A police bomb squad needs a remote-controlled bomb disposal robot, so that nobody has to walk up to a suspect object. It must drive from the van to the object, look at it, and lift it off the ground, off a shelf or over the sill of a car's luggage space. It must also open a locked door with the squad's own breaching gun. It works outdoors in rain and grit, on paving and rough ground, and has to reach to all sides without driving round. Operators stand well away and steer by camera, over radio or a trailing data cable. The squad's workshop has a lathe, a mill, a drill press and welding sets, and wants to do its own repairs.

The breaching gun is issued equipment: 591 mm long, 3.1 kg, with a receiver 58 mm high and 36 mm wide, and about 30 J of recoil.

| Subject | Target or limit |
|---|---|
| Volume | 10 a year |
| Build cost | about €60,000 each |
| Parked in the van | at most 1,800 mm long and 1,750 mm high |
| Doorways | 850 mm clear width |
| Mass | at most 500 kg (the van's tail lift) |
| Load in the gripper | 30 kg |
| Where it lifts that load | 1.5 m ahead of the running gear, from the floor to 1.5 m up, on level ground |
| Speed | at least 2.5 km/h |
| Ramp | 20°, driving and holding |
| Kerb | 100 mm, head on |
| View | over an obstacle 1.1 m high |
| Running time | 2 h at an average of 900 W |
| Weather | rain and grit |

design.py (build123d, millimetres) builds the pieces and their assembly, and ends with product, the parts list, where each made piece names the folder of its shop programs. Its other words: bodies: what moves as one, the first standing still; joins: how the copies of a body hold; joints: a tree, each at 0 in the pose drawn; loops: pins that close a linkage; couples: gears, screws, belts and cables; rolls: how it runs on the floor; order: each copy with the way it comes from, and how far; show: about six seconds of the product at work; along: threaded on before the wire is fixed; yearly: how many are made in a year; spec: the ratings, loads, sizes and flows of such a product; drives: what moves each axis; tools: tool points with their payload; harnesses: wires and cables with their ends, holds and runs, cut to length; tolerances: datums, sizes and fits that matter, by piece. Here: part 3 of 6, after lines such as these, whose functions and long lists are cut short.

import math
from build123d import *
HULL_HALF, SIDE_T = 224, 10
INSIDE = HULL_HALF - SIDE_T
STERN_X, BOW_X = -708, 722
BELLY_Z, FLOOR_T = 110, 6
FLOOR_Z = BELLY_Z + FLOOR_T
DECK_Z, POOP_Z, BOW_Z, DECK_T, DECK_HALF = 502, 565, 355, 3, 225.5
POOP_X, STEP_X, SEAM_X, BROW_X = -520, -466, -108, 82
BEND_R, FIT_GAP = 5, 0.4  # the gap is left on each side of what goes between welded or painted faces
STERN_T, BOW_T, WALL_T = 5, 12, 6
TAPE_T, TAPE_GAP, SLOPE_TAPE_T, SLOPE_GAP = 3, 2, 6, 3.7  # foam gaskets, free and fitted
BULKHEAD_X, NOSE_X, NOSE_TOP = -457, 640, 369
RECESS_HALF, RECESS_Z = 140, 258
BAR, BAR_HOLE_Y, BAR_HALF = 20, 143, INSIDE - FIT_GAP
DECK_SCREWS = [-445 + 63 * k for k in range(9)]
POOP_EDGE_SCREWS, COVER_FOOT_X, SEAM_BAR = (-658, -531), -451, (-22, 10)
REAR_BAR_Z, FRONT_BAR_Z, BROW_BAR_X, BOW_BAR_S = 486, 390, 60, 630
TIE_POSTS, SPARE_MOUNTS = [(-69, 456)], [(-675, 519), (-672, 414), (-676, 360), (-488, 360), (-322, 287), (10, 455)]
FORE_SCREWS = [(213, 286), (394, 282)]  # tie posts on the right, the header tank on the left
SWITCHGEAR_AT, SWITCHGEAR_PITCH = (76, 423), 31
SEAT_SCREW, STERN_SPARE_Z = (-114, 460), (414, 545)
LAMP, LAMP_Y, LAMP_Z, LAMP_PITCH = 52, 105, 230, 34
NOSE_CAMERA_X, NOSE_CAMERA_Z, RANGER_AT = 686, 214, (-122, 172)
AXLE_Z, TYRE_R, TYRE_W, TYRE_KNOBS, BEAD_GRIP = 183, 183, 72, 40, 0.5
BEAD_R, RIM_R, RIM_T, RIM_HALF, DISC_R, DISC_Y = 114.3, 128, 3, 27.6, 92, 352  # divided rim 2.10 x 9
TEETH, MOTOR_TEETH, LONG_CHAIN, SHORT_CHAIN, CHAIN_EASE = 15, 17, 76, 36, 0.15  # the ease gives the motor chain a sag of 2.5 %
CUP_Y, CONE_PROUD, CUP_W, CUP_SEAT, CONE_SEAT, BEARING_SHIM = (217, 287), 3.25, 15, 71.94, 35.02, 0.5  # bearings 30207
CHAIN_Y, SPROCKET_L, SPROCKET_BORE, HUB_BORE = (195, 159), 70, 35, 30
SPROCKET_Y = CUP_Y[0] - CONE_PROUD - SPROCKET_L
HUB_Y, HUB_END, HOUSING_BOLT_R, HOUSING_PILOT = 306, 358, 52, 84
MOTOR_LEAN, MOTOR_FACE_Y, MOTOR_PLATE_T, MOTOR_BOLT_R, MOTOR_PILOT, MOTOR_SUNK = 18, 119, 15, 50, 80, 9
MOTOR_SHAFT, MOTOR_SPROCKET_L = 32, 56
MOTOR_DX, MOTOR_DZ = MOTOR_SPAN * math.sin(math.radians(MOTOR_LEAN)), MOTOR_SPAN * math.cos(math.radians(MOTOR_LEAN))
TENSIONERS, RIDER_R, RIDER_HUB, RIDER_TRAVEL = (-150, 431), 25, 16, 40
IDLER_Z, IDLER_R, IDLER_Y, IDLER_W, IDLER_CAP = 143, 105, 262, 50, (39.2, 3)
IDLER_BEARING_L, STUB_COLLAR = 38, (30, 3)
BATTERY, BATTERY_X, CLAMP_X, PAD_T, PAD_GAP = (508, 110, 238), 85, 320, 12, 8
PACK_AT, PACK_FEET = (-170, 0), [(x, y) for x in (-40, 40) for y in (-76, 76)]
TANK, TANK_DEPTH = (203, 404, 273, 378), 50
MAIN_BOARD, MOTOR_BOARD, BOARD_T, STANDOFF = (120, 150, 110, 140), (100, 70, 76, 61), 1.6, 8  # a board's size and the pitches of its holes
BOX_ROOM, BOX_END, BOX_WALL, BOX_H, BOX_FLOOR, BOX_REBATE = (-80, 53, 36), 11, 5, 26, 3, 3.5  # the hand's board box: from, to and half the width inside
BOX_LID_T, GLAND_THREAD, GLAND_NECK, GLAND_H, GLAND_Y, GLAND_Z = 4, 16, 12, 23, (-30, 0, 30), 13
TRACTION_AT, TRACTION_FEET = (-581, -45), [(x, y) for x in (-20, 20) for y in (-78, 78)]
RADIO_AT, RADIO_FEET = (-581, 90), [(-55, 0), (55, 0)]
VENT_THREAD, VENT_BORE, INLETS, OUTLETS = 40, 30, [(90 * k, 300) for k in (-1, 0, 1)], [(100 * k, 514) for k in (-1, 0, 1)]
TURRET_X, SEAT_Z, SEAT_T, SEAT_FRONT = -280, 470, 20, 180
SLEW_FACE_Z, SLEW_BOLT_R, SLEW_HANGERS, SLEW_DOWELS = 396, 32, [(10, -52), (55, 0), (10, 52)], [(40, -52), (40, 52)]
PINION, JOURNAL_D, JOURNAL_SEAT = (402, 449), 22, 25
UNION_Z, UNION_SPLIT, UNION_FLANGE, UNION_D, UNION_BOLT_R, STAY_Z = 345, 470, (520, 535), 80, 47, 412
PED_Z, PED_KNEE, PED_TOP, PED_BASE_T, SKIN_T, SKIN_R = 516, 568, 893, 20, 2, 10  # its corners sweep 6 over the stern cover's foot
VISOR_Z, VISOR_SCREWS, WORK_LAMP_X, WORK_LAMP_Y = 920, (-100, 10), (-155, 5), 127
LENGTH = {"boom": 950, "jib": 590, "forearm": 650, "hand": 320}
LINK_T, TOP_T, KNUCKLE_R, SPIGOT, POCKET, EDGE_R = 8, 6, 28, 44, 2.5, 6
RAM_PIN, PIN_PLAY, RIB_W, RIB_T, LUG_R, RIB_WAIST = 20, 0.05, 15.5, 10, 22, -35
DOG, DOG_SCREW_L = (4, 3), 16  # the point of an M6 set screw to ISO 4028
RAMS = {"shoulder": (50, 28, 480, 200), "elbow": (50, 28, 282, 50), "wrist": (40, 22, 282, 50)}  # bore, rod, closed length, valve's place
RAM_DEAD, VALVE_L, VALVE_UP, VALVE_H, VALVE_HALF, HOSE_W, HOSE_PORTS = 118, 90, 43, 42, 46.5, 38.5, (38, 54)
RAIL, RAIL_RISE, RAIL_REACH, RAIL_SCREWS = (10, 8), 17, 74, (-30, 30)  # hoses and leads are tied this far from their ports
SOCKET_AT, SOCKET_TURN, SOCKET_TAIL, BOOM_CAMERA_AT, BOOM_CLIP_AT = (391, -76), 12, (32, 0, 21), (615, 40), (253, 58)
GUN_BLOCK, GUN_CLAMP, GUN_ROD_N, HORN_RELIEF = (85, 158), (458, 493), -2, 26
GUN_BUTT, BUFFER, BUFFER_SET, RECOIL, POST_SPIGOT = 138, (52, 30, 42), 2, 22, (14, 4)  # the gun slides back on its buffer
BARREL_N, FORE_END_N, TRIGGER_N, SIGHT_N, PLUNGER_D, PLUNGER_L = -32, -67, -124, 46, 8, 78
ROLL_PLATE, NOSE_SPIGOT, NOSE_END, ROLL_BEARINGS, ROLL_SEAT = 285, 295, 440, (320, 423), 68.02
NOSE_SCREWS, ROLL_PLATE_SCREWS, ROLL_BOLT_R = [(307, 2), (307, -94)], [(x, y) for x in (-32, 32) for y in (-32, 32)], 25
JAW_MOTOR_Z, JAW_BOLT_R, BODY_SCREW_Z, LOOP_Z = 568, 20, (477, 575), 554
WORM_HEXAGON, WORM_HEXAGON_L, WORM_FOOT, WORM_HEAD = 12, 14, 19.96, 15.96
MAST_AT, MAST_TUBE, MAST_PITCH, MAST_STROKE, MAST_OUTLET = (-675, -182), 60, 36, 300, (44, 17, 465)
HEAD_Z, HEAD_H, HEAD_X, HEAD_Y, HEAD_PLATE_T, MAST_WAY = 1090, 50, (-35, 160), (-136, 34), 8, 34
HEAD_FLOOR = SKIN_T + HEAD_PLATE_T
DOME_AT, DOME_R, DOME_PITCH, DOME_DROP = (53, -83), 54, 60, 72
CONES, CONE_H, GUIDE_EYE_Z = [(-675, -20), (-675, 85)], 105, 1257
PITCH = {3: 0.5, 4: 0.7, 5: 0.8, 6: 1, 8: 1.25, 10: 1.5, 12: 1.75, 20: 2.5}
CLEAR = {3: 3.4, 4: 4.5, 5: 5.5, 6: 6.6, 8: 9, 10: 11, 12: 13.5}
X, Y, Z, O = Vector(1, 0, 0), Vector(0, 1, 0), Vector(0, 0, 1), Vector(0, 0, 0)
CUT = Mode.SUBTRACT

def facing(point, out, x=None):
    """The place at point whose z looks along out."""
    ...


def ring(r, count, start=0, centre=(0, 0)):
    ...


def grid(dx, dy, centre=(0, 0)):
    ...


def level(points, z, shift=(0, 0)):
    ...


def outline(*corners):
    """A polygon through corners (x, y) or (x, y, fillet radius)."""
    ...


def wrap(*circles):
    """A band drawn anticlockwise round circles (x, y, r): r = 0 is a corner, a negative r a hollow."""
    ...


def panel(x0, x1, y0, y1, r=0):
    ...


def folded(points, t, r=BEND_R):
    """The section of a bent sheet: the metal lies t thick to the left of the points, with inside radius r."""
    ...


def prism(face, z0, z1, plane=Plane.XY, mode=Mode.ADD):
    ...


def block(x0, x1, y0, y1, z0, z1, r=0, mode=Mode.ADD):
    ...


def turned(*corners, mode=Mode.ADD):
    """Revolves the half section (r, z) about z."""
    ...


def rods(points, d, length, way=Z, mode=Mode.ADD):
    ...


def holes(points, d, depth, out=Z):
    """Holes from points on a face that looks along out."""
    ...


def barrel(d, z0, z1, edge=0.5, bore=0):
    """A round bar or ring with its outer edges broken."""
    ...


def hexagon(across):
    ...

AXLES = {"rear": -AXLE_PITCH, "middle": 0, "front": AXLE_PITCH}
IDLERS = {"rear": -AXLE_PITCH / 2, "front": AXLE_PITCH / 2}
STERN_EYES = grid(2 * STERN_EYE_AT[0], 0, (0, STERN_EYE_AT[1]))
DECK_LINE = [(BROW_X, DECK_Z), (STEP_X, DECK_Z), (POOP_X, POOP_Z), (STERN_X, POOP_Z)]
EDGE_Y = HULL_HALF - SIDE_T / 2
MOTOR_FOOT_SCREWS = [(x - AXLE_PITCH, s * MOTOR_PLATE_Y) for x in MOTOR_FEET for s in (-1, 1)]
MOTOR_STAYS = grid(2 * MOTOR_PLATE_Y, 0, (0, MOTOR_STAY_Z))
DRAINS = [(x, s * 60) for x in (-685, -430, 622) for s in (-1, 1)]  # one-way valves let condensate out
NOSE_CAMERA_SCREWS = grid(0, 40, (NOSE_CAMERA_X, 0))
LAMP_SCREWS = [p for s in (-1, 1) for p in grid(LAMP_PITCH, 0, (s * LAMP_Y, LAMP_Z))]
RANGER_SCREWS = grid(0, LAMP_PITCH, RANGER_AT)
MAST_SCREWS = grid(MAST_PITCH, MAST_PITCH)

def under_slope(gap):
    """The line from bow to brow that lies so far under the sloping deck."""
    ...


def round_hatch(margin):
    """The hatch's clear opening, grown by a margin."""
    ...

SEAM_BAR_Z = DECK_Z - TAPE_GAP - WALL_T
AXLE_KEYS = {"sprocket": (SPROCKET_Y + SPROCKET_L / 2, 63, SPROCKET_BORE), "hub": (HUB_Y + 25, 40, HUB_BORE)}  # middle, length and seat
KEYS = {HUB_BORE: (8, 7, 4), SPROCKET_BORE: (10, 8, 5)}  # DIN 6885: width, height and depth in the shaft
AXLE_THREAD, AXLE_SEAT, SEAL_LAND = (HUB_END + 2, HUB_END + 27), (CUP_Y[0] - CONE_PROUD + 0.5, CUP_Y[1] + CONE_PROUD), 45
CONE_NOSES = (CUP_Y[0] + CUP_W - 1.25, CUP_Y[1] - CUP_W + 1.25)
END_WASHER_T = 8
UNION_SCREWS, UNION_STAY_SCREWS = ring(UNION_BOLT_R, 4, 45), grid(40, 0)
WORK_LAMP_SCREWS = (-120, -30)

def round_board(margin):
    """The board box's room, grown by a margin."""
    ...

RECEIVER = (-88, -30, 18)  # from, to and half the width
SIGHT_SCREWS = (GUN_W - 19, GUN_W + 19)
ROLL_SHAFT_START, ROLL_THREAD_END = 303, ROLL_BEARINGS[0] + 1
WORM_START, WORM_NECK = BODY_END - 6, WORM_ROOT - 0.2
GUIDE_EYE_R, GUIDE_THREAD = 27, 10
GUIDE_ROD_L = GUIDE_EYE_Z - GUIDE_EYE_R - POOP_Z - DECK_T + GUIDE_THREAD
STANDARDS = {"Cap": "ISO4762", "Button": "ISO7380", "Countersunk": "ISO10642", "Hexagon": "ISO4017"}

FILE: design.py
def make_tyre():
    with BuildPart() as tyre:
        half = [(BEAD_R - BEAD_GRIP, RIM_HALF - 1, 3.2), (RIM_R, RIM_HALF + 1, 0), (RIM_R + 1, 34, 0), (150, TYRE_W / 2 + 1, 30), (TYRE_R - 10, 31, 10), (TYRE_R - 5, 8, 40)]
        turned(*half, *[(r, -z, f) for r, z, f in half[::-1]])
        crown = [(TYRE_R - 8, -6), (TYRE_R, -6), (TYRE_R, 6), (TYRE_R - 8, 6)]
        flank = [(TYRE_R - 10, 9), (TYRE_R - 0.3, 9), (TYRE_R - 2, 21), (TYRE_R - 12, 21)]
        shoulder = [(TYRE_R - 13, 24), (TYRE_R - 3, 24), (TYRE_R - 7, TYRE_W / 2), (TYRE_R - 19, TYRE_W / 2), (TYRE_R - 22, 30)]
        knobs, step = [], 360 / TYRE_KNOBS
        for section, sides, shift in ((crown, (1,), 0), (flank, (-1, 1), 0.5), (shoulder, (-1, 1), 0)):
            for s in sides:
                knob = Solid.revolve(Plane.XZ * outline(*[(r, s * z) for r, z in section]), 0.68 * step, Axis.Z)
                knobs += [Rot(0, 0, (k + shift - 0.34) * step) * knob for k in range(TYRE_KNOBS)]
        add(knobs)
    return tyre.part


def make_tube_valve(drop, reach):
    with BuildPart() as valve:  # along z toward the axle, then bent along x; the tube that it belongs to isn't drawn
        turned((0, 0), (4.16, 0), (4.16, 5), (3, 7), (3, drop + 3), (0, drop + 3))
        way = X * math.copysign(1, reach)
        rods([Z * drop], 5.5, abs(reach), way)
        rods([X * reach + Z * drop], 8.2, 10, -way)
    return valve.part


def make_idler_centre():
    with BuildPart() as centre:
        half = [(15.05, 25), (19.6, 25), (25, 25), (27, 3), (76, 3), (79, 25), (84, 25)]
        turned(*[(r, 25 + z) for r, z in half], *[(r, 25 - z) for r, z in half[::-1]])
        for k in range(5):
            prism(Rot(0, 0, 72 * k + 15) * outline((24, -5.5), (78, -19), (81, 0), (78, 19), (24, 5.5)), 3, IDLER_W - 3)
        holes([Z * IDLER_W], IDLER_CAP[0], IDLER_W - IDLER_BEARING_L + 0.2)
        holes([O], IDLER_CAP[0], 0.2, -Z)
    return centre.part


def make_idler_tread():
    with BuildPart() as tread:
        turned((84, 0), (IDLER_R, 1, 5), (IDLER_R, IDLER_W - 1, 5), (84, IDLER_W))
    return tread.part


def make_idler_bearing():
    with BuildPart() as sleeve:
        barrel(30, 0, IDLER_BEARING_L, bore=20)
    return sleeve.part


def make_idler_cap():
    with BuildPart() as cap:
        d, t = IDLER_CAP
        barrel(d + 0.2, -t, 0)
    return cap.part


# ---------------------------------------------------------------- drives: the output face on z = 0, the shaft along +z
def gearmotor(d, gearbox, length, pilot, bolts, m, shaft, motor=0, brake=None):
    with BuildPart() as case:
        r = (motor or d - 4) / 2
        turned((0, -length), (r - 3, -length), (r, 3 - length), (r, -gearbox), (d / 2, -gearbox), (d / 2, 0), (pilot / 2, 0), (pilot / 2, 3), (0, 3))
        if brake:
            rods([Z * -length], *brake, -Z)
        holes([Z * 3], shaft + 0.1, 23)
        holes(level(bolts, 0), m, 2.5 * m)
    return case.part


def keyed_shaft(d, seat, end, key, proud, screw=0):
    with BuildPart() as shaft:
        turned((0, -20), (d / 2, -20), (d / 2, 4), (d / 2 + 4, 4), (d / 2 + 4, seat), (d / 2 - 0.01, seat), (d / 2 - 0.01, end - 1), (d / 2 - 1, end), (0, end))
        block(0, d / 2 + proud, -key / 2, key / 2, seat + 1, end - 2)
        if screw:
            holes([Z * end], screw, 2.4 * screw)
    return shaft.part


MOTOR_L, SLEW_MOTOR_L, ROLL_MOTOR_L, JAW_MOTOR_L = 250, 240, 160, 116
PINION_SEAT, SPROCKET_SEAT = PINION[0] - SLEW_FACE_Z, SPROCKET_Y - MOTOR_FACE_Y
DRIVE_SHAFT_END, SLEW_SHAFT_END = SPROCKET_SEAT + MOTOR_SPROCKET_L - 0.5, PINION_SEAT + 36


def make_drive_gearmotor():
    """Only the slim brake crosses the plane of the other side's chain, 6 away from it."""
    return gearmotor(120, 115, MOTOR_L, MOTOR_PILOT, ring(MOTOR_BOLT_R, 4, 45), 10, MOTOR_SHAFT, 101, (80, 55))


def make_drive_shaft():
    return keyed_shaft(MOTOR_SHAFT, SPROCKET_SEAT, DRIVE_SHAFT_END, 10, 3, 10)


def make_slew_gearmotor():
    return gearmotor(80, 100, SLEW_MOTOR_L, 50, ring(SLEW_BOLT_R, 4, 45), 6, 19)


def make_slew_shaft():
    return keyed_shaft(19, PINION_SEAT, SLEW_SHAFT_END, 6, 2.5, 6)


def make_roll_gearmotor():
    return gearmotor(62, 70, ROLL_MOTOR_L, 36, ring(ROLL_BOLT_R, 4), 6, 14)


def make_roll_motor_shaft():
    return keyed_shaft(14, ROLL_SHAFT_START - ROLL_PLATE - 1, 50, 5, 2)


def make_grip_gearmotor():
    return gearmotor(52, 52, JAW_MOTOR_L, 28, ring(JAW_BOLT_R, 4), 4, 19, brake=(22, 40))


def make_grip_motor_shaft():
    with BuildPart() as shaft:
        start = WORM_START - JAW_MOTOR_Z - 0.5
        barrel(19, -20, start + WORM_HEXAGON_L)
        prism(hexagon(WORM_HEXAGON), start, start + WORM_HEXAGON_L, mode=CUT)
    return shaft.part


def ram_eye(x, neck):
    """A cylinder's eye at x, with its neck along x."""
    prism(wrap((x, 0, 20), *[(x + neck, s * math.copysign(13, neck), 0) for s in (-1, 1)]), 0.5 - RIB_W, RIB_W - 0.5)
    holes([(x, 0, RIB_W)], RAM_PIN + 0.04, 2 * RIB_W)


def rail_seats(ram):
    """The hoses' rail lies under the valve block, and the bus lead's on top of it."""
    middle = Pos(RAMS[ram][3] + VALVE_L / 2, VALVE_UP)
    return [middle * Pos(0, -VALVE_H / 2, HOSE_W), middle * Pos(0, VALVE_H / 2) * Rot(180, 0, 0)]


def rail_screws(ram):
    return [([(seat * Pos(x, 0)).position for x in RAIL_SCREWS], -Plane(seat).y_dir) for seat in rail_seats(ram)]


def make_tie_rail():
    with BuildPart() as rail:  # seated on y = 0; each tie lies in a notch
        (wide, high), tie = RAIL, VALVE_L / 2 + RAIL_REACH
        half = [(tie - 6, -high, 4), (tie - 3, RAIL_RISE - 6, 2), (tie + 4, RAIL_RISE - 6, 2), (tie + 4, RAIL_RISE - 11, 1), (tie + 9, RAIL_RISE - 11, 2), (tie + 9, RAIL_RISE, 6),
                (tie - 8, RAIL_RISE, 4), (tie - 12, 0, 3)]
        prism(outline(*half, *[(-x, y, r) for x, y, r in half[::-1]]), -wide / 2, wide / 2)
        holes([X * x for x in RAIL_SCREWS], CLEAR[5], high, Y)
    return rail.part


def make_barrel(ram):
    """Along x from its foot, with the valve block toward +y."""
    bore, rod, shut, valve = RAMS[ram]
    with BuildPart() as tube:
        ram_eye(0, 30)
        rods([X * 30], bore + 10, shut - 68, X)
        prism(panel(VALVE_UP - VALVE_H / 2, VALVE_UP + VALVE_H / 2, -VALVE_HALF, VALVE_HALF, 2), valve, valve + VALVE_L, Plane.YZ)
        for points, out in rail_screws(ram):
            holes(points, 5, 10, out)
        rods([X * 38], bore, shut - 98, X, CUT)
        rods([X * 38], rod + 0.08, shut, X, CUT)
    return tube.part


def make_rod(ram):
    """Drawn closed."""
    bore, rod, shut, _ = RAMS[ram]
    with BuildPart() as piston:
        rods([X * 38], bore - 0.08, 20, X)
        rods([X * 38], rod, shut - 58, X)
        ram_eye(shut, -24)
    return piston.part


def make_power_pack():
    with BuildPart() as pack:  # tank, pump block and motor in line, on a foot
        block(-55, 55, -88, 88, 0, 16, 6)
        block(-40, 40, -62, 62, 16, 140, 6)
        rods([(-40, 0, 80)], 136, 150, -X)
        rods([(40, 0, 80)], 114, 150, X)
        rods([(-160, 0, 140)], 30, 22)
        block(70, 140, -30, 30, 130, 160, 4)
        holes(level(PACK_FEET, 16), 8, 16)
    return pack.part


def make_header_tank():
    with BuildPart() as tank:  # on the left wall under the front deck, with its filler and the filter's cover on top
        x0, _, _, top = TANK
        block(*TANK, 0, TANK_DEPTH, 4)
        rods([(x0 + dx, top, TANK_DEPTH / 2) for dx in (30, 90)], 40, 20, Y)
        holes(level(FORE_SCREWS, 0), 6, 13, -Z)
    return tank.part


def make_union_rotor():
    with BuildPart() as rotor:  # its flange shuts the turret's bore
        low, high = UNION_FLANGE
        turned((0, UNION_Z + 20), (25, UNION_Z + 20), (25, UNION_SPLIT), (UNION_D / 2, UNION_SPLIT), (UNION_D / 2, low), (54.5, low), (54.5, high), (0, high))
        holes(level(UNION_SCREWS, high), CLEAR[5], high - low)
        holes(level(UNION_SCREWS, high), 10, 6)
    return rotor.part


def make_union_housing():
    with BuildPart() as housing:
        barrel(UNION_D - 1, UNION_Z, UNION_SPLIT - 0.2, 1)
        holes([Z * UNION_SPLIT], 50.1, UNION_SPLIT - UNION_Z - 19.8)
        holes(level(UNION_STAY_SCREWS, UNION_Z), 6, 12, -Z)
    return housing.part


# ---------------------------------------------------------------- seals, drawn free; fitted, the foam is squeezed by a third
def make_side_gasket():
    with BuildPart() as tape:
        prism(folded(DECK_LINE, TAPE_T, BEND_R - TAPE_T), 0, SIDE_T)
        holes([(x, DECK_Z, SIDE_T / 2) for x in DECK_SCREWS] + [(x, POOP_Z, SIDE_T / 2) for x in POOP_EDGE_SCREWS], CLEAR[5], TAPE_T, Y)
    return tape.part


def make_slope_gasket():
    with BuildPart() as tape:  # drawn as far into the side as into the deck
        prism(outline(*under_slope((SLOPE_GAP - SLOPE_TAPE_T) / 2), *under_slope((SLOPE_GAP + SLOPE_TAPE_T) / 2)[::-1]), 0, SIDE_T)
    return tape.part


def make_cross_gasket(x0, x1, t, screws=()):
    with BuildPart() as tape:
        block(x0, x1, -INSIDE, INSIDE, 0, t)
        for screw in screws:
            holes([(*screw, t)], CLEAR[5], t)
    return tape.part


def make_hatch_gasket():
    with BuildPart() as tape:
        prism((round_hatch(9) - round_hatch(3)).face(), 0, TAPE_T)
    return tape.part


def make_box_gasket():
    with BuildPart() as tape:
        prism((round_board(BOX_REBATE - 0.2) - round_board(BOX_REBATE - 3.2)).face(), 0, TAPE_T)
    return tape.part


def make_cable_gland(cable):
    with BuildPart() as gland:  # drawn tightened on its cable
        barrel(GLAND_THREAD, -GLAND_NECK, 7)
        for z0, z1 in ((0, 4.5), (6, GLAND_H - 6)):
            prism(hexagon(19), z0, z1)
        turned((0, GLAND_H - 6), (9.4, GLAND_H - 6), (9.4, GLAND_H, 4), (0, GLAND_H))
        holes([Z * GLAND_H], cable, 10)
        holes([Z * -GLAND_NECK], 11, GLAND_NECK + GLAND_H - 10, -Z)
    return gland.part


def make_turret_seal():
    with BuildPart() as seal:  # stretched on the turret spacer, with its lip on the deck
        turned((85.7, 2), (91, 2), (97, -0.2), (98, 0.6), (93, 3), (93, 11), (85.7, 11))
    return seal.part


def make_drain_valve():
    with BuildPart() as valve:
        turned((2.5, 1), (7, 1), (7, 0), (4.7, 0), (4.7, -FLOOR_T), (1, -FLOOR_T - 5), (0, -FLOOR_T - 5), (0, -FLOOR_T - 3), (2.5, -FLOOR_T))
    return valve.part


def make_vent_plug():
    with BuildPart() as plug:  # air passes under the hood's skirt, and through eight ports into the bore
        r, bore = VENT_THREAD / 2, VENT_BORE / 2
        turned((bore, -15), (r, -15), (r, 0), (23, 0), (23, 2), (19, 2), (19, 19), (28, 19), (28, 6), (30, 6), (30, 21, 2), (0, 21), (0, 19), (bore, 19))
        for x, y in ring(1, 8):
            rods([Z * 13], 11, 20, Vector(x, y), CUT)
    return plug.part


# ---------------------------------------------------------------- electric units
def make_battery():
    with BuildPart() as battery:
        long, wide, high = BATTERY
        block(0, long, -wide / 2, wide / 2, 0, high, 5)
        rods(level(grid(0, 64, (25, 0)), high), 20, 6)
    return battery.part


def make_battery_pad():
    with BuildPart() as pad:  # drawn free; fitted, it is squeezed by a third
        block(-10, 10, -108, 108, -PAD_T, 0)
    return pad.part


def make_panel_socket():
    with BuildPart() as socket:  # with its cap on
        turned((0, -16), (11, -16), (11, 0), (14.5, 0), (14.5, 3), (12.5, 3), (12.5, 14), (11.5, 15), (0, 15))
    return socket.part


def make_panel_nut(m, across):
    with BuildPart() as nut:
        prism(hexagon(across), 0, 5)
        holes([Z * 5], m, 5)
    return nut.part


def wall_unit(long, high, deep):
    with BuildPart() as unit:
        block(-long / 2, long / 2, -high / 2, high / 2, 0, deep, 4)
        holes(level(grid(0, SWITCHGEAR_PITCH), 0), 6, 13, -Z)
    return unit.part


def make_main_contactor():
    return wall_unit(80, 50, 50)


def make_fuse_box():
    return wall_unit(100, 50, 36)


def make_traction_controller():
    with BuildPart() as unit:
        block(-60, 60, -85, 85, 0, 4, 4)
        block(-60, 60, -70, 70, 4, 22, 4)
        holes(level(TRACTION_FEET, 4), CLEAR[4], 4)
    return unit.part


def make_radio():
    with BuildPart() as unit:
        block(-62, 62, -34, 34, 0, 4, 4)
        block(-47, 47, -34, 34, 4, 30, 4)
        holes(level(RADIO_FEET, 4), CLEAR[4], 4)
    return unit.part


def make_stop_button():
    with BuildPart() as button:
        turned((0, -16), (11, -16), (11, 0), (14.7, 0), (14.7, 11), (10, 11), (10, 20), (20, 22), (20, 33), (12, 39), (0, 39))
    return button.part


def make_key_switch():
    with BuildPart() as switch:
        turned((0, -16), (11, -16), (11, 0), (14.7, 0), (14.7, 11), (10, 18), (0, 18))
        prism(panel(-11, 11, 17, 42, 5), -1.2, 1.2, Plane.XZ)
    return switch.part


def make_contact_block():
    with BuildPart() as contacts:
        block(-15, 15, -20, 20, -42, 0, 3)
        holes([O], 22, 13)
    return contacts.part


def lamp_case(start, end):
    block(-LAMP / 2, LAMP / 2, -LAMP / 2, LAMP / 2, start, end, 9)
    block(2 - LAMP / 2, LAMP / 2 - 2, 2 - LAMP / 2, LAMP / 2 - 2, end, end + 4, 12)
    turned((0, end + 4), (21, end + 4), (14, end + 8), (0, end + 9))


def make_nose_lamp():
    with BuildPart() as lamp:
        lamp_case(0, 84)
        holes(level(grid(LAMP_PITCH, 0), 0), 5, 10, -Z)
    return lamp.part


def make_work_lamp():
    with BuildPart() as lamp:
        lamp_case(*WORK_LAMP_X)
        holes([(0, LAMP / 2, x) for x in WORK_LAMP_SCREWS], 5, 12, Y)
    return lamp.part


def lens_ring(point, d, way):
    rods([point], d, 2, -way, CUT)
    rods([Vector(point) - way * 2], 0.55 * d, 1.5, way)


def make_nose_camera():
    with BuildPart() as camera:
        high = NOSE_CAMERA_Z - FLOOR_Z
        turned((0, 0), (36, 0), (36, 30), (30, 34), (28, 58), (16, high - 20), (0, high - 20))
        rods([(26, 0, high)], 62, NOSE_CAMERA_X + 26 - NOSE_X - WALL_T, -X)
        lens_ring((26, 0, high), 50, X)
        holes(level(NOSE_CAMERA_SCREWS, 0, (-NOSE_CAMERA_X, 0)), 6, 16, -Z)
    return camera.part


def make_range_sensor():
    with BuildPart() as sensor:
        block(-12, 12, -27, 27, 0, 72, 4)
        rods(level(grid(0, 26), 72), 20, 18)
        holes(level(grid(0, LAMP_PITCH), 0), 5, 10, -Z)
    return sensor.part

def make_bumper():
    with BuildPart() as pad:
        block(-36, 36, -38, 38, 0, 14, 4)
        for s in (-1, 1):
            with Locations(*[Pos(s * 17, y + 6 * s, 14) * Rot(0, 0, 45 * s) for y in (-24, 0, 24)]):
                Box(40, 5, 8, mode=CUT)
    return pad.part


def make_bullet_camera(d, length):
    with BuildPart() as camera:
        barrel(d, -length, 0, 1)
        lens_ring(O, 0.75 * d, Z)
    return camera.part


def make_boom_camera():
    with BuildPart() as camera:
        block(-10, 10, -24, 24, 0, 4, 3)
        block(-10, 10, -8, 8, 4, 14)
        rods([(-75, 0, 19)], 22, 92, X)
        lens_ring((17, 0, 19), 16, X)
        holes(level(grid(0, 36), 4), CLEAR[4], 4)
    return camera.part


def make_rear_camera():
    with BuildPart() as camera:  # looks along -x, on a foot that lies on the cheek's edge
        block(-4, 0, -7, 7, -68, -28)
        block(-18, -4, -7, 7, -30, -10)
        block(-52, -14, -22, 22, -22, 22, 3)
        lens_ring(X * -52, 30, -X)
        holes([(-4, 0, dz) for dz in (-60, -36)], CLEAR[5], 4, -X)
    return camera.part


def make_sight_camera():
    with BuildPart() as camera:
        turned((0, -46), (21, -46), (24, -43), (24, -30), (23, -30), (23, -28), (24, -28), (24, 0), (0, 0))
        lens_ring(O, 20, Z)
        rods(level(grid(28, 0), -46), 4.5, 1, -Z)  # the lid's screws
        holes(level(grid(0, SIGHT_SCREWS[1] - SIGHT_SCREWS[0]), 0), 4, 9)
    return camera.part


def make_trigger_unit():
    with BuildPart() as unit:
        turned((0, -54), (24, -54), (26, -52), (26, -36), (24.5, -36), (24.5, -32), (26, -32), (26, -14), (23, -14), (23, 0), (0, 0))
        rods([O], PLUNGER_D, PLUNGER_L)
        rods([Z * -54], 5, 5, -Z)  # the lid's screw and toggle catch
        prism(outline((-23, -52), (-32, -58, 2), (-35, -52, 2), (-31, -44), (-30, -18, 2), (-23, -16)), -5, 5, Plane.XZ)
        holes(level(grid(0, SIGHT_SCREWS[1] - SIGHT_SCREWS[0]), 0), 4, 12)
    return unit.part


def make_breaching_gun():
    with BuildPart() as gun:  # only the outer envelope of the user's unit, with a barrel that stays 20 off the deck when parked
        (low, high, half), start, breech, muzzle = RECEIVER, GUN_BUTT, 333, 729
        prism(panel(low, high, -half, half, 8), start, breech, Plane.YZ)
        prism(wrap((FORE_END_N, 0, 26), (BARREL_N, 0, 13)), breech, GUN_CLAMP[0], Plane.YZ)
        rods([(breech, FORE_END_N, 0)], 48, 325, X)
        rods([(breech, BARREL_N, 0)], 21, muzzle - breech, X)
        block(GUN_CLAMP[0], muzzle - 22, BARREL_N - 16, BARREL_N, -5, 5)
        block(243, 313, -52, -38, half, half + 3, 3)
        for u, n, d, proud in ((304, -45, 7, 16), (307, -64, 8, 2.5), (175, -62, 6, 0.15)):  # bolt handle, release and pin
            rods([(u, n, half)], d, proud)
        guard = GUN_BLOCK[1] + 1
        prism(outline((guard, low), (guard, TRIGGER_N - 8, 4), (208, TRIGGER_N - 6, 22), (219, low)), -7, 7)
        block(guard + 17, 203, TRIGGER_N + 6, low - 2, -7, 7, 12, CUT)
        holes([(guard, TRIGGER_N, 0)], PLUNGER_D + 0.5, RECOIL + 5, -X)  # takes the solenoid's plunger
    return gun.part


def make_gun_socket():
    with BuildPart() as socket:
        rods([Z * -LINK_T], 12, LINK_T)
        turned((0, 0), (11, 0), (11, 3), (8, 3), (8, 29, 2), (0, 29))
        long, _, high = SOCKET_TAIL
        rods([Z * high], 13, 22, X)
        rods([Z * high], 9, long, X)
    return socket.part


def make_hole_plug():
    with BuildPart() as plug:
        turned((0, -5), (9.5, -5), (10, -3), (10, 0), (12, 0), (11, 1.5), (0, 2))
    return plug.part


def make_cable_clip():
    with BuildPart() as clip:  # the screw on the origin, the cable along y
        prism(wrap((-12, 5, 5), (-10, 0.5, 0.5)), -6, 6, Plane.XZ)
        block(-12, 6, -6, 6, 0, 1.6)
        holes([(-12, 6, 5)], 7, 12, Y)
        holes([Z * 1.6], CLEAR[5], 1.6)
    return clip.part


def make_tie_mount():
    with BuildPart() as mount:  # the cable along x
        block(-9.5, 9.5, -9.5, 9.5, 0, 1.5, 1.5)
        block(-5.5, 5.5, -3, 3, 1.5, 5)
        block(-2.6, 2.6, -3, 3, 1.5, 3.5, mode=CUT)
    return mount.part


MAST_H = HEAD_Z - POOP_Z - DECK_T


def make_mast_column():
    with BuildPart() as column:
        half = MAST_TUBE / 2
        block(-half, half, -half, half, 0, MAST_H - 14, 4)
        block(5 - half, half - 5, 5 - half, half - 5, 90, MAST_H, 3, CUT)
        for s in (-1, 1):
            block(-4, 4, s * (half - 3), s * (half + 1), 0, MAST_H, mode=CUT)
        block(half, MAST_OUTLET[0] + 14, 5, half, MAST_OUTLET[2], MAST_H - 20, 2)  # outlet of the through wiring
        block(-18, 18, half, 125, 14, 64, 3)  # its gear motor, with the screws of its lid
        rods([(18, y, z) for y, z in grid(56, 34, (76, 39))], 6, 2, X)
        holes(level(MAST_SCREWS, 0), 6, 20, -Z)
    return column.part


def make_mast_tube():
    with BuildPart() as tube:
        half = MAST_TUBE / 2 - 5.05
        block(-half, half, -half, half, 90, MAST_H, 3)
        holes(level(MAST_SCREWS, MAST_H), 6, 14)
    return tube.part


def make_conduit_gland():
    with BuildPart() as gland:  # snaps into a hole of 24 from below
        turned((8.4, 6), (11, 6), (12.4, SKIN_T), (11.9, SKIN_T), (11.9, 0), (15, 0), (15, -8), (11, -10), (11, -65), (8.4, -65))
    return gland.part


def make_cable_grommet():
    with BuildPart() as grommet:  # a sleeve for a hole of 12.5
        turned((3.5, -2), (9, -2), (9, 0), (6.45, 0), (6.45, 21.5), (5.5, 22.8), (3.5, 22.8))
    return grommet.part


def make_dome_base():
    with BuildPart() as base:  # hangs from z = 0
        turned((0, 0), (DOME_R, 0), (DOME_R, -24), (20.05, -24), (20.05, -14), (0, -14))
        holes(level(grid(DOME_PITCH, 0), 0), 5, 12)
    return base.part


def make_dome_yoke():
    with BuildPart() as yoke:
        turned((0, -14), (20, -14), (20, -24.5), (DOME_R, -24.5), (DOME_R - 2, -DOME_DROP - 26, 30), (0, -DOME_DROP - 26))
        block(-60, 60, -25, 25, -120, 40 - DOME_DROP, mode=CUT)
        rods([(0, -35, -DOME_DROP)], 16.1, 70, Y, CUT)
    return yoke.part


def make_dome_camera():
    with BuildPart() as camera:
        Sphere(38)
        Box(80, 49.8, 80, mode=Mode.INTERSECT)
        rods([Y * -35], 16, 70, Y)
        rods([O], 34, 42, X)
        lens_ring(X * 42, 26, X)
    return camera.part


def make_aerial():
    with BuildPart() as aerial:
        turned((0, -15), (6, -15), (6, 0), (10, 0), (10, 90), (6, 100), (5, 410), (0, 414))
    return aerial.part


REST_AT, REST_DENT = 262, 14


def make_rest_block():
    with BuildPart() as foam:
        block(-90, 90, -125, 125, 0, 62, 6)
        block(-50, 40, -72, 72, 62 - REST_DENT, 62, 10, CUT)
    return foam.part


# ---------------------------------------------------------------- bill of pieces
PIECES = {}
GREEN, BRIGHT, BLACK, STAINLESS = "#1b3331 paint", "anodised aluminium", "black paint", "stainless steel"
PLATE, ALLOY, STRONG, SHAFT = "aluminium 5052-H32", "aluminium 6061-T6", "aluminium 7075-T6", "alloy steel 42CrMo4"


def made(material, finish, names):
    for name in names.split(", "):
        PIECES[name] = {"folder": name.lower().replace(" ", "_"), "material": material, "finish": finish}


def bought(name, text, material, finish, grams, *threads, **more):
    PIECES[name] = {"bought": text, "material": material, "finish": finish, "grams": grams, **more}
    if threads:
        PIECES[name]["threads"] = [t for some in threads for t in some]


def threads(points, m, depth, out=Z, pitch=None, male=False):
    return [{"male": male, "d": m, "pitch": pitch or PITCH[m], "from": list(Vector(p)), "to": list(Vector(p) - out * depth)} for p in points]


made(PLATE, GREEN, "Hull side, Floor, Stern plate, Bulkhead, Nose wall, Nose cheek, Bow plate, Front plate, Turret deck, Front deck, Right pedestal side, "
     "Left pedestal side, Pedestal back, Lap strip, Pedestal front, Pedestal skirt, Boom cover, Jib cover, Forearm cover, Hand cover, Mast head, Belly hatch, Seam bar")
made(ALLOY, GREEN, "Turret seat, Deck rest, Hatch frame, Eye block, Battery stop, Brow bar, Pedestal base, Right pedestal cheek, Left pedestal cheek, Pedestal lug, Jib ridge, Roll housing")
for link in LENGTH:
    made(ALLOY, GREEN, f"Right {link} side, Left {link} side, {link.title()} top, {link.title()} boss, {link.title()} rib")
    made("hardened shaft steel", "chrome", f"{link.title()} cylinder pin")
made("hardened shaft steel", "chrome", "Shoulder pin, Elbow pin, Wrist pin, Hand pin, Foot pin")
made(PLATE, BRIGHT, "Stern cover, Front shelf, Rear shelf, Battery clamp, Rim half, Rim back half, Lamp visor, Mast lid, Union stay")
made(ALLOY, BRIGHT, "Cross bar, Mast beam, Head plate, Tensioner post, Motor plate, Battery post, Axle housing, Wheel drum, Slew bracket, Turret spacer, Camera housing, Pivot cap, Gun plate, Gun block, "
     "Gun clamp, Roll motor plate, Stern cone, Guide cone, Tether eye")
made(STRONG, BRIGHT, "Wheel hub, Jaw")
made(STRONG, BLACK, "Gripper body, Gripper base, Gripper cheek, Gripper bridge")
made("stainless steel 304", STAINLESS, "Hull nameplate, Boom nameplate, Type plate, Lashing plate, Lashing staple, Gun rod")
made(SHAFT, "zinc steel", "Axle, Idler stub, Roll shaft, Jaw pin, Tether rod")
made(SHAFT, "phosphated steel", "Slew pinion, Pinion journal")
made(SHAFT, "polished steel", "Worm")
made("steel C45", "phosphated steel", "Ring gear, Bearing spacer, Roll spacer")
made("steel C45", "black zinc steel", "End washer")
made("PA12", "black plastic", "Worm case")
made("PA12", GREEN, "Camera hood")
made("FR4", "green plastic", "Main board, Motor board")
made(PLATE, GREEN, "Deck rib, Deck cross rib")
made(ALLOY, GREEN, "Gun post")
made(ALLOY, BRIGHT, "Board box, Board box lid, Tie rail")
made("steel C45", "zinc steel", "Sprocket washer, Stub collar, Pin washer, Ballast plate")
made("steel C45", GREEN, "Boom pin washer")
made("phosphor bronze", "bronze", "Clutch hub")
PIECES["Axle"]["threads"] = threads([Z * AXLE_THREAD[1]], 20, AXLE_THREAD[1] - AXLE_THREAD[0], male=True)
PIECES["Roll shaft"]["threads"] = threads([Z * ROLL_SHAFT_START], 40, ROLL_THREAD_END - ROLL_SHAFT_START, -Z, 1.5, True)
PIECES["Tether rod"]["threads"] = threads([Z * GUIDE_ROD_L], 12, GUIDE_THREAD, male=True)
PIECES["Stern cone"]["threads"] = threads([Z * CONE_H], 12, 18)
PIECES["Tether eye"]["threads"] = threads([Y * -GUIDE_EYE_R], 12, 15, -Y)

PIECES["Wheel nut"] = {"bought": "ISO7040 M20", "finish": "black zinc steel"}
PIECES["Lock nut M5"] = {"bought": "ISO7040 M5"}
PIECES["Washer M10"] = {"bought": "ISO7089 M10"}
PIECES["Wheel washer"] = {"bought": "ISO7089 M20"}
bought("Bearing shim", "shim ring 35 x 45 to DIN 988, picked from 0.5 to 1.2 thick for an end play of 0.03 to 0.08", "steel", "steel", 2.5)
bought("Pivot shim", "shim ring 30 x 42 to DIN 988, picked from 0.8 to 2.2 thick to suit the welded and painted fork", "stainless steel 304", STAINLESS, 8)
bought("Eye bolt", "eye bolt M12 to DIN 580, 340 kg, thread lock", "steel", "zinc steel", 180, threads([O], 12, 20.5, male=True))
bought("Drive rivet", "round-head grooved pin 2.5 x 5 to ISO 8746", "stainless steel 304", STAINLESS, 0.3)
bought("Dog screw", "set screw with dog point M6 x 16 to ISO 4028, 45H, thread lock", "steel", "zinc steel", 2.3, threads([O], 6, DOG_SCREW_L - DOG[1], male=True))
bought("Large washer M8", "large washer ISO7093 8.4 x 24 x 2", "steel", "zinc steel", 6)
bought("Recoil buffer", "impact buffer of high-damping cellular polyurethane 52 x 30 x 42, 30 J in 18 mm at 3.3 kN, rebound 15 %", "foam", "grey rubber", 50)
bought("Clinch nut", "knurled self-clinching nut M6", "steel", "zinc steel", 2.6, threads([Z * 4.1], 6, 6.3))
bought("Tie post", "hexagon standoff M6 x 20", "steel", "zinc steel", 9, threads([Z * 20], 6, 20))
bought("Head post", "hexagon standoff M6 x 40", "aluminium", BRIGHT, 8, threads([Z * (HEAD_H - HEAD_FLOOR)], 6, HEAD_H - HEAD_FLOOR))
bought("Board post", "hexagon standoff M3 x 8, male-female", "brass", "brass", 1.4, threads([Z * STANDOFF], 3, STANDOFF - 1), threads([O], 3, 5, male=True))
for name, (_, length, seat) in AXLE_KEYS.items():
    wide, high, _ = KEYS[seat]
    bought(f"{name.title()} key", f"round-ended key {wide} x {high} x {length} to DIN 6885", "steel C45", "bright steel", round(0.0075 * wide * high * length))
bought("Motor shim", "pack of slotted machine shims 25 x 25 for M8, picked from 0 to 8 thick for a chain sag of 3 to 5", "stainless steel 304", STAINLESS, 15)
for name, size in (("Cheek", "4x16"), ("Slew", "10x30"), ("Cap", "4x10"), ("Gun", "10x20")):
    PIECES[f"{name} dowel"] = {"bought": f"ISO2338 {size}"}
bought("Jaw dowel", "coiled spring pin ISO 8748 8 x 45, heavy duty, 53 kN in double shear", "spring steel", "blackened steel", 11)
BUSH = "mild steel strip with sintered bronze and PTFE lining"
bought("Pivot bush", "flanged composite bush 30 x 34 x 26, flange 42", BUSH, "tin-plated steel", 46)
bought("Worm bush", "flanged composite bush 16 x 18 x 12, flange 24", BUSH, "tin-plated steel", 6)
bought("Worm foot bush", "flanged composite bush 20 x 23 x 16.5, flange 30", BUSH, "tin-plated steel", 15)
bought("Pinion bush", "composite bush 22 x 25 x 20", BUSH, "tin-plated steel", 16)
bought("Worm wheel", "throated worm wheel rim, module 4, 21 teeth, for a one-start worm of 32, 240 N m at 2 rpm, bored 52", "aluminium bronze", "bronze", 660)
bought("Clutch ring", "tolerance ring 50 x 52 x 24 for overload slip at 190 N m, +/- 20 %", "stainless spring steel 301", STAINLESS, 15)
for name, text, grams in (("Axle bearing cup, Axle bearing cone", "tapered roller bearing 30207 (35 x 72 x 18.25)", (106, 214)),
                          ("Slewing outer ring, Slewing inner ring", "bolted crossed roller bearing 115 x 240 x 28, sealed, static 135 kN", (3800, 3000)),
                          ("Roll bearing outer, Roll bearing inner", "ball bearing 6008-2RS, 40 x 68 x 15", (100, 90))):
    for part, weight in zip(name.split(", "), grams):
        bought(part, text, "bearing steel 100Cr6", "ground steel", weight)
bought("Axle seal", "rotary shaft seal 45 x 72 x 8, type A, nbr", "rubber NBR", "black rubber", 36)
bought("Roll nut", "self-locking bearing nut KM8, M40 x 1.5", "steel", "steel", 80, threads([Z * 9], 40, 9, pitch=1.5))
bought("Axle sprocket", "one-piece double sprocket for two chains 12B-1, 15 teeth, bored 35 with keyway 10", "steel C45", "steel", 1530)
bought("Rear sprocket", "one-piece sprocket, 17 teeth for chain 12B-2 and 15 for chain 12B-1, hardened, bored 35 with keyway 10", "steel C45", "steel", 2100)
bought("Motor sprocket", "hub sprocket for chain 12B-2, 17 teeth, hardened, bored 32 with keyway 10", "steel C45", "steel", 1700)
bought("Axle chain", f"roller chain 12B-1, simplex, {LONG_CHAIN} pitches", "steel", "grey steel", 1800)
bought("Motor chain", f"roller chain 12B-2, duplex, {SHORT_CHAIN} pitches, breaking load 57.8 kN", "steel", "grey steel", 1650)
bought("Chain rider", "chain slide disc 50 x 24 on a tapped steel hub M10", "steel and acetal", "black plastic", 130, threads([Z * RIDER_HUB], 10, RIDER_HUB + 12))
bought("Tyre", "knobbed pneumatic tyre 2.75-9 with inner tube, 366 x 72, 120 kg", "rubber", "#2e2b29 rubber", 1900)
bought("Outer valve", "bent valve TR87 with cap, vulcanised to the outer tyre's inner tube", "rubber and brass", "black rubber", 12)
bought("Inner valve", "valve of the inner tyre's inner tube, with a bent twin-wheel extension and cap", "rubber and brass", "black rubber", 28)
for name, size, grams in (("Side", "10 x 3", 4), ("Slope", "10 x 6", 6), ("Stern", "5 x 3", 1), ("Step", "10 x 3", 2), ("Seam", "25 x 3", 5), ("Nose", "6 x 6", 2), ("Hatch", "6 x 3", 3),
                          ("Box", "3 x 3", 1)):
    bought(f"{name} gasket", f"self-adhesive closed-cell EPDM foam tape {size}, cut from the roll", "foam", "black rubber", grams)
bought("Turret seal", "axial lip seal 172 x 196 x 11, nbr", "rubber NBR", "black rubber", 20)
bought("Drain valve", "duckbill drain valve for a hole of 9", "rubber EPDM", "black rubber", 0.6)
bought("Vent plug", "labyrinth vent plug M40 x 1.5 with rain hood, mesh and sealing ring, 7 cm2 free, IP55", "PA6", "black plastic", 30,
       threads([Z * -0.5], VENT_THREAD, 14.5, pitch=1.5, male=True))
bought("Vent nut", "lock nut M40 x 1.5", "brass", "nickel", 22, threads([Z * 5], VENT_THREAD, 5, pitch=1.5))
IDLER = "elastic rubber wheel 210 x 50, aluminium centre, two ball bearings, bore 20, 450 kg"
bought("Idler centre", IDLER, "aluminium A380", "aluminium", 850)
bought("Idler tread", IDLER, "rubber", "#2e2b29 rubber", 700)
bought("Idler bearing", IDLER, "bearing steel 100Cr6", "steel", 150)
bought("Idler cap", "rubber end cap 39 x 3, nbr", "rubber NBR", "black rubber", 5)
for case, shaft, text, grams, bolts, m in (
        ("Drive gearmotor", "Drive shaft", "planetary gear motor 120 mm, 24 V 1500 W, 68:1, 44 rpm, 270 N m, 9 kN radial, spring brake 5 N m, encoder, suppressed", 15500, ring(MOTOR_BOLT_R, 4, 45), 10),
        ("Slew gearmotor", "Slew shaft", "planetary gear motor 80 mm, 24 V 150 W, 240:1, 12.5 rpm, 85 N m, spring brake 0.5 N m, multi-turn absolute encoder SSI 5 V, suppressed", 5600, ring(SLEW_BOLT_R, 4, 45), 6),
        ("Roll gearmotor", "Roll motor shaft", "planetary gear motor 62 mm, 24 V 70 W, 375:1, 8 rpm, 50 N m, spring brake 0.4 N m, multi-turn absolute encoder SSI 5 V, suppressed", 2200, ring(ROLL_BOLT_R, 4), 6),
        ("Grip gearmotor", "Grip motor shaft", "planetary gear motor 52 mm, 24 V 160 W, 113:1, 40 rpm, 30 N m, spring brake 0.1 N m, multi-turn absolute encoder SSI 5 V, suppressed", 1500, ring(JAW_BOLT_R, 4), 4)):
    bought(case, text, "steel and aluminium", "black paint", grams, threads(level(bolts, 0), m, 2.5 * m))
    bought(shaft, text, "steel", "steel", round(grams / 30))
PIECES["Drive shaft"]["threads"] = threads([Z * DRIVE_SHAFT_END], 10, 24)
PIECES["Slew shaft"]["threads"] = threads([Z * SLEW_SHAFT_END], 6, 14.4)
for ram, grams in (("shoulder", (4900, 2600)), ("elbow", (3600, 1650)), ("wrist", (3000, 1100))):
    bore, rod, shut, _ = RAMS[ram]
    text = f"hydraulic cylinder {bore}/{rod} x {shut - RAM_DEAD}, 160 bar, with PTFE-lined eyes, proportional CAN valve 24 V, counterbalance valves, plug-in hose ports, absolute stroke encoder and two pressure sensors"
    bought(f"{ram.title()} cylinder barrel", text, "steel", "black paint", grams[0], *[threads(points, 5, 10, out) for points, out in rail_screws(ram)])
    bought(f"{ram.title()} cylinder rod", text, "steel, hard chromed", "chrome", grams[1])
bought("Power pack", "hydraulic power pack 24 V 1200 W with speed controller and pressure sensor, 0 to 4 l/min, relief valve 160 bar, 2 l tank", "steel and aluminium", "grey paint", 13000,
       threads(level(PACK_FEET, 16), 8, 16))
bought("Header tank", "oil header tank 1 l with return filter, filler, breather and dipstick", "aluminium", BRIGHT, 1000, threads(level(FORE_SCREWS, 0), 6, 13, -Z))
UNION = "rotary union, two passages 250 bar, with sealed flange and slip ring: 4 x 10 A, 10 x 2 A, 5 video ways"
bought("Union rotor", UNION, "steel and aluminium", "steel", 1900)
bought("Union housing", UNION, "steel and aluminium", BRIGHT, 1100, threads(level(UNION_STAY_SCREWS, UNION_Z), 6, 12, -Z))
bought("Battery", "lithium iron phosphate battery 12.8 V 100 Ah, 508 x 110 x 238, 150 A, 250 A for 10 s, for two in series, front terminals M8", "lithium iron phosphate and ABS", "dark grey plastic", 14000)
WALL_THREADS = threads(level(grid(0, SWITCHGEAR_PITCH), 0), 6, 13, -Z)
bought("Main contactor", "sealed DC contactor 200 A, coil 24 V, with plus and minus bus bars, self-resetting breakers of 18 and 15 A, and brass inserts", "PBT-GF30", "black plastic", 520, WALL_THREADS)
bought("Fuse box", "fuse box with a slow 150 A strip fuse, blade fuses of 15 and 5 A, and brass inserts", "PBT-GF30", "black plastic", 180, WALL_THREADS)
bought("Traction controller", "dual DC motor controller 24 V 2 x 100 A, CAN, encoder inputs, brake outputs, safe torque off", "aluminium", "black paint", 480)
bought("Radio", "COFDM video and data radio 24 V 12 W, SMA aerial socket, Ethernet port for the tether, one switched output", "aluminium", BRIGHT, 260)
PANEL_THREAD = threads([Z * -0.5], 22, 15.5, pitch=1.5, male=True)
bought("Stop button", "emergency stop button 22 mm, 40 mm head, twist release", "PA6", "red plastic", 30, PANEL_THREAD)
bought("Key switch", "key selector switch 22 mm", "zinc", "chrome", 60, PANEL_THREAD)
bought("Arming key", "key selector switch 22 mm, key withdrawn only when off", "zinc", "chrome", 60, PANEL_THREAD)
bought("Charge socket", "sealed panel socket 22 mm with cap, 2 poles, 25 A, screw terminals", "PA6", "black plastic", 25, PANEL_THREAD)
bought("Tether socket", "sealed RJ45 panel coupler 22 mm with cap", "PA6", "black plastic", 20, PANEL_THREAD)
bought("Socket nut", "lock nut M22 x 1.5", "brass", "nickel", 8, threads([Z * 5], 22, 5, pitch=1.5))
bought("Battery pad", "self-adhesive EPDM foam strip 20 x 12 x 216", "foam", "black rubber", 15)
bought("Contact block", "fixing ring with two contact blocks 24 V 6 A", "PA6", "grey plastic", 32, threads([O], 22, 13, pitch=1.5))
LAMP_THREADS = threads(level(grid(LAMP_PITCH, 0), 0), 5, 10, -Z)
bought("Nose lamp", "LED lamp 24 V 10 W", "aluminium", BRIGHT, 260, LAMP_THREADS)
bought("Work lamp", "LED spot lamp 24 V 15 W", "aluminium", BRIGHT, 450, threads([(0, LAMP / 2, x) for x in WORK_LAMP_SCREWS], 5, 12, Y))
bought("Nose camera", "driving camera 24 V 2 W on a foot", "aluminium", "dark grey paint", 520, threads(level(NOSE_CAMERA_SCREWS, 0, (-NOSE_CAMERA_X, 0)), 6, 16, -Z))
bought("Range sensor", "ultrasonic range sensor 24 V", "aluminium", BRIGHT, 140, threads(level(grid(0, LAMP_PITCH), 0), 5, 10, -Z))
bought("Bumper", "treaded rubber bumper pad 72 x 76 x 14", "rubber EPDM", "dark grey rubber", 85)
bought("Pedestal camera", "bullet camera 36 x 45, 24 V 1.5 W", "aluminium", BLACK, 70)
bought("Hand camera", "bullet camera 22 x 54, 24 V 1.5 W", "aluminium", BLACK, 40)
bought("Boom camera", "bullet camera 22 x 92 on a foot, 24 V 1.5 W", "aluminium", BRIGHT, 85)
bought("Rear camera", "box camera 44 mm on a foot, 24 V 1.5 W", "aluminium", GREEN, 130)
SIGHT_HOLES = level(grid(0, SIGHT_SCREWS[1] - SIGHT_SCREWS[0]), 0)
bought("Sight camera", "sight camera 48 x 46, 24 V 1.5 W", "aluminium", BRIGHT, 150, threads(SIGHT_HOLES, 4, 9))
bought("Trigger unit", "sealed solenoid unit 24 V 24 W with plunger and cable junction", "steel", GREEN, 420, threads(SIGHT_HOLES, 4, 12))
bought("Breaching gun", "door breaching gun without stock, with remote release, issued by the user", "steel", "black paint", 3100)
bought("Gun socket", "angled panel feed-through M12, 6 pins", "brass", "black plastic", 25, threads([O], 12, LINK_T, male=True))
bought("Hole plug", "rubber blanking plug 20", "rubber EPDM", "#1c302d rubber", 2)
bought("Conduit gland", "push-in conduit gland 24, with strain relief and bend guard", "PA6", "black plastic", 18)
for name, sizes in (("Cable gland", "5 to 10"), ("Lead gland", "4 to 8")):
    bought(name, f"cable gland M16 x 1.5 with long thread, cable {sizes} mm, nylon, IP68", "PA6", "black plastic", 6.5, threads([O], GLAND_THREAD, GLAND_NECK, pitch=1.5, male=True))
bought("Cable grommet", "rubber sleeve grommet 7 x 12.5 x 23", "rubber EPDM", "black rubber", 3)
bought("Tie mount", "adhesive cable tie mount 19 x 19", "PA6", "black plastic", 0.7)
bought("Cable clip", "P-clip 7 x 12, rubber lined", "stainless steel 304", STAINLESS, 5)
COLUMN = "telescopic lifting column with gear motor 24 V 40 W, 400 N, 25 mm/s, stroke 300, self-locking screw, multi-turn absolute encoder SSI 5 V, through wiring"
bought("Mast column", COLUMN, "aluminium", BRIGHT, 2300, threads(level(MAST_SCREWS, 0), 6, 20, -Z))
bought("Mast tube", COLUMN, "aluminium", BRIGHT, 900, threads(level(MAST_SCREWS, MAST_H), 6, 14))
DOME = "pan and tilt zoom camera 24 V 12 W, worm gear motors 1 N m with encoders, CAN with 120 ohm end resistor"
bought("Dome base", DOME, "aluminium", "black paint", 450, threads(level(grid(DOME_PITCH, 0), 0), 5, 12))
bought("Dome yoke", DOME, "aluminium", "black paint", 450)
bought("Dome camera", DOME, "aluminium", "black paint", 300)
bought("Aerial", "whip aerial 2.4 GHz on a spring base, M12 stud", "brass and rubber", "black rubber", 130, threads([O], 12, 15, male=True))
bought("Rest block", "packing block of expanded polystyrene, 180 x 250 x 62", "foam", "white plastic", 70, prop=True)

# ---------------------------------------------------------------- places, joins and the order of assembly
# Pressed bushes, keys and dowels are drawn at nominal size; their interference lies in their standard tolerances
PLACES, TIES, BODIES, JOINS, JOINTS, COUPLES, LOOPS, DRIVES = {}, {}, {"hull": []}, [], [], [], [], []


def listed(vector):
    return [round(v, 5) for v in vector]


class Bench:
    """A sub-assembly: a frame to place copies in, the body that they move with, and its steps."""

    def __init__(self, body, frame=Location(), steps=None):
        self.body, self.frame, self.steps = body, frame, [] if steps is None else steps

    def within(self, place=Location(), body=None):
        return Bench(body or self.body, self.frame * place, self.steps)

    def at(self, *point):
        return listed((self.frame * Pos(Vector(*point))).position)

    def way(self, direction):
        return listed(((self.frame * Pos(direction)).position - self.frame.position).normalized())

    def place(self, piece, place=Location(), body=None):
        PLACES.setdefault(piece, []).append(self.frame * place)
        BODIES.setdefault(body or self.body, []).append(f"{piece}-{len(PLACES[piece])}")
        return BODIES[body or self.body][-1]

    def step(self, copies, way, travel=60):
        path = {"path": [listed(Vector(self.way(leg)) * leg.length) for leg in way]} if isinstance(way, list) else {"from": self.way(way), "travel": travel}
        self.steps.append({"put": copies, **path})
        return copies

    def put(self, piece, place, way, travel=60, **joins):
        """Places one copy, or a list of them; joins name what each is welded, pressed or glued to."""
        copies = self.step([self.place(piece, p) for p in (place if isinstance(place, list) else [place])], way, travel)
        JOINS.extend([copy, other, kind] for copy in copies for kind, others in joins.items() for other in others)
        return copies

    def screws(self, kind, m, length, points, out=Z, then=()):
        piece = f"{kind} screw M{m}x{length}, thread lock"
        PIECES[piece] = {"bought": f"{STANDARDS[kind]} M{m}x{length}", "finish": "zinc steel" if kind == "Cap" else STAINLESS}
        return self.put(piece, [facing(p, out) for p in points], [out * (length + 2), *then] if then else out, length + 2)

    def tie_mount(self, name, on, at, out, along, bundle=6):
        """Sticks a mount on a copy, and notes the hold that it gives."""
        mount, = self.put("Tie mount", facing(at, out, along), out, 20, glue=[on])
        TIES[name] = {"tie": mount, "at": self.at(Vector(at) + out * (5 + bundle / 2)), "along": self.way(along)}

    def take(self, other, name, way, travel=100):
        self.steps.append({"group": name, "steps": other.steps})
        self.step(["@" + name], way, travel)

    def joint(self, name, on, moves, at=O, axis=Z, kind="hinge", **more):
        JOINTS.append({"name": name, "type": kind, "on": on, "moves": moves, "at": self.at(at), "axis": self.way(axis), **more})


def drive(joint, by, rated, peak, speed, **more):
    DRIVES.append({"joint": joint, "by": by, "rated": rated, "peak": peak, "speed": speed, **more})


def upright(y):
    """For a plate drawn in x and z, whose thickness runs from y toward -y."""
    return Pos(0, y, 0) * Rot(90, 0, 0)


def across(x):
    return Plane.YZ.offset(x).location


HERE, OVER = Location(), Rot(180, 0, 0)
SIDES = {"right": -1, "left": 1}
RAISED = {"shoulder": 45, "elbow": 50, "wrist": 60, "hand": 80}
robot = Bench("hull")

# The hull's weldment (MIG)
floor = robot.put("Floor", Pos(0, 0, BELLY_Z), Z)
robot.put("Hatch frame", Pos(*PACK_AT, FLOOR_Z), Z, weld=floor)
robot.put("Battery stop", [Pos(x, 0, FLOOR_Z) for x in (BATTERY_X - 10, BATTERY_X + BATTERY[0] + PAD_GAP)], Z, weld=floor)
flanks = robot.put("Hull side", [upright(-INSIDE), upright(HULL_HALF)], Z, weld=floor)
bulkhead = robot.put("Bulkhead", across(BULKHEAD_X), Z, 400, weld=floor + flanks)
nose = robot.put("Nose wall", across(NOSE_X), Z, 300, weld=floor + flanks)
cheeks = robot.put("Nose cheek", [Pos(NOSE_X + WALL_T, 0, FLOOR_Z) * upright(y) for y in (-RECESS_HALF, RECESS_HALF + WALL_T)], X, 90, weld=floor + nose)
robot.put("Bow plate", across(BOW_X - BOW_T), X, weld=flanks + cheeks)
transom = robot.put("Stern plate", across(STERN_X), -X, weld=floor + flanks)
for at, flank in zip(STERN_EYES, flanks):
    robot.put("Eye block", across(STERN_X + STERN_T) * Pos(*at), X, weld=[*transom, flank])
seat = robot.put("Turret seat", Pos(TURRET_X, 0, SEAT_Z - SEAT_T), Z, weld=flanks)
rest = robot.put("Deck rest", Pos(SEAM_X, 0, SEAT_Z), Z, weld=seat)
seam = robot.put("Seam bar", Pos(SEAM_X, 0, SEAM_BAR_Z), Z, weld=rest + flanks)
robot.put("Brow bar", Pos(BROW_BAR_X, 0, DECK_Z - BAR / 2), Z, weld=flanks)

# Drains, idler stubs, and the posts that the wiring is tied to
robot.put("Drain valve", [Pos(p) for p in level(DRAINS, FLOOR_Z)], Z, 20, press=floor)
robot.tie_mount("nose", nose[0], (NOSE_X, -165, 272), -X, Y, 7)
POST = {}
for s in (-1, 1):
    for x in IDLERS.values():
        stub = robot.within(facing((x, 0, IDLER_Z), Y * s, X))
        stub.put("Idler stub", HERE, Z)
        stub.put("Stub collar", Pos(0, 0, INSIDE), [Z * -32, X * -x, Y * -s * 450])
        stub.screws("Countersunk", 12, 30, [Z * (INSIDE - STUB_COLLAR[1])], -Z, [X * -x, Y * -s * 450])
    posts = TIE_POSTS + FORE_SCREWS * (s < 0)
    for x, z in sorted(posts, key=lambda p: p[1]):
        POST[s, x], = robot.put("Tie post", facing((x, s * INSIDE, z), Y * -s, X), Z, 300)
    robot.screws("Button", 6, 20, [(x, s * HULL_HALF, z) for x, z in posts + [SEAT_SCREW]], Y * s)
    robot.screws("Button", 6, 12, [(x, s * HULL_HALF, z) for x, z in SPARE_MOUNTS], Y * s)  # blank the threads for accessories
    robot.screws("Button", 5, 10, [(STERN_X, s * EDGE_Y, z) for z in STERN_SPARE_Z], -X)

# Axle cartridges, sprockets and chains. Each frame has z outward and x on the keyway.
KEY_UP = {"rear": Z, "middle": -Z, "front": Z}
WHEELS = {(side, axle): facing((x, 0, AXLE_Z), Y * s, KEY_UP[axle]) for side, s in SIDES.items() for axle, x in AXLES.items()}
SPROCKETS = {}


def chain(piece, start, angle, side, row, drives, follows):
    belt = robot.place(piece, Pos(start, SIDES[side] * CHAIN_Y[row], AXLE_Z) * Rot(0, -angle, 0) * Rot(90 if angle < 90 else -90, 0, 0))
    robot.steps.append({"put": [belt], "in_place": "opened"})
    COUPLES.append({"follows": f"{side} {follows}", "drive": f"{side} {drives}", "belt": belt, "between": [SPROCKETS[side, name] for name in (follows, drives)]})


for (side, axle), frame in WHEELS.items():
    wheel = f"{side} {axle} wheel"
    cartridge = Bench("hull", frame)
    housing = cartridge.put("Axle housing", HERE, Z)
    cartridge.put("Axle bearing cup", Pos(0, 0, CUP_Y[0] + CUP_W) * OVER, -Z, press=housing)
    cartridge.put("Axle bearing cup", Pos(0, 0, CUP_Y[1] - CUP_W), Z, press=housing)
    turning = cartridge.within(body=wheel)
    cone = turning.put("Axle bearing cone", Pos(0, 0, CUP_Y[1] - CUP_W), Z)
    cartridge.put("Axle seal", Pos(0, 0, HUB_Y - 13), Z, press=housing)
    shaft = turning.put("Axle", HERE, Z, 170, press=cone)
    turning.put("Bearing spacer", HERE, -Z, 140)
    turning.put("Bearing shim", Pos(0, 0, CONE_NOSES[0]), -Z, 100)
    turning.put("Axle bearing cone", Pos(0, 0, CUP_Y[0] + CUP_W) * OVER, -Z, 100, press=shaft)
    for name, (middle, *_) in AXLE_KEYS.items():
        turning.put(f"{name.title()} key", Pos(0, 0, middle), X, 15, press=shaft)
    inside = robot.within(frame)
    inside.take(cartridge, f"{side} {axle} axle", Z)
    inside.screws("Button", 8, 25, level(ring(HOUSING_BOLT_R, 4, 45), INSIDE), -Z)
    turning = inside.within(body=wheel)
    SPROCKETS[side, f"{axle} wheel"], = turning.put("Rear sprocket" if axle == "rear" else "Axle sprocket", Pos(0, 0, SPROCKET_Y), -Z, 80)
    turning.put("Sprocket washer", Pos(0, 0, SPROCKET_Y) * OVER, -Z, 20)
    turning.screws("Countersunk", 10, 25, [Z * (SPROCKET_Y - END_WASHER_T)], -Z)
    robot.joint(wheel, "hull", wheel, (AXLES[axle], SIDES[side] * CUP_Y[1], AXLE_Z), Y)
for side in SIDES:
    chain("Axle chain", AXLES["rear"], 0, side, 0, "rear wheel", "middle wheel")
    chain("Axle chain", AXLES["front"], 180, side, 1, "middle wheel", "front wheel")

# The drive unit: two gearmotors head to tail between two equal plates
unit = Bench("hull")
for side, s in SIDES.items():
    half = Bench("hull", facing((AXLES["rear"], s * MOTOR_FACE_Y, AXLE_Z), Y * s, X * -s))
    half.put("Motor plate", HERE, Z)
    motor = half.within(Pos(MOTOR_DX, MOTOR_DZ))
    output = motor.within(Rot(0, 0, -MOTOR_LEAN), f"{side} drive shaft")
    by = motor.step([motor.place("Drive gearmotor"), output.place("Drive shaft")], -Z, 70)
    motor.screws("Cap", 10, 25, level(ring(MOTOR_BOLT_R, 4, 45), MOTOR_PLATE_T - MOTOR_SUNK))
    SPROCKETS[side, "drive"], = output.put("Motor sprocket", Pos(0, 0, SPROCKET_SEAT), Z, 70)
    output.put("Sprocket washer", Pos(0, 0, SPROCKET_SEAT + MOTOR_SPROCKET_L), Z)
    output.screws("Countersunk", 10, 25, [Z * (SPROCKET_SEAT + MOTOR_SPROCKET_L + END_WASHER_T)])
    unit.take(half, f"{side} motor", Y * s, 380)
    robot.joint(f"{side} drive", "hull", output.body, motor.at(O), Y)
    drive(f"{side} rear wheel", by, 260, 400, 264, brake=True)
robot.put("Motor shim", [Pos(x, y, FLOOR_Z) * Rot(0, 0, 180 * (y < 0)) for x, y in MOTOR_FOOT_SCREWS], Z, 460)
robot.take(unit, "drive unit", Z, 460)
robot.screws("Button", 8, 25, level(MOTOR_FOOT_SCREWS, BELLY_Z), -Z)
robot.screws("Button", 8, 20, [(STERN_X, y, z) for y, z in MOTOR_STAYS], -X)
for side, s in SIDES.items():
    chain("Motor chain", AXLES["rear"], 90 + s * MOTOR_LEAN, side, 1, "rear wheel", "drive")

# Nose and vents
robot.put("Nose lamp", [across(NOSE_X + WALL_T) * Pos(s * LAMP_Y, LAMP_Z) for s in (-1, 1)], X, 100)
robot.put("Range sensor", across(NOSE_X + WALL_T) * Pos(*RANGER_AT), X, 100)
robot.screws("Cap", 5, 12, [(NOSE_X, y, z) for y, z in LAMP_SCREWS + RANGER_SCREWS], -X, [Z * 260])
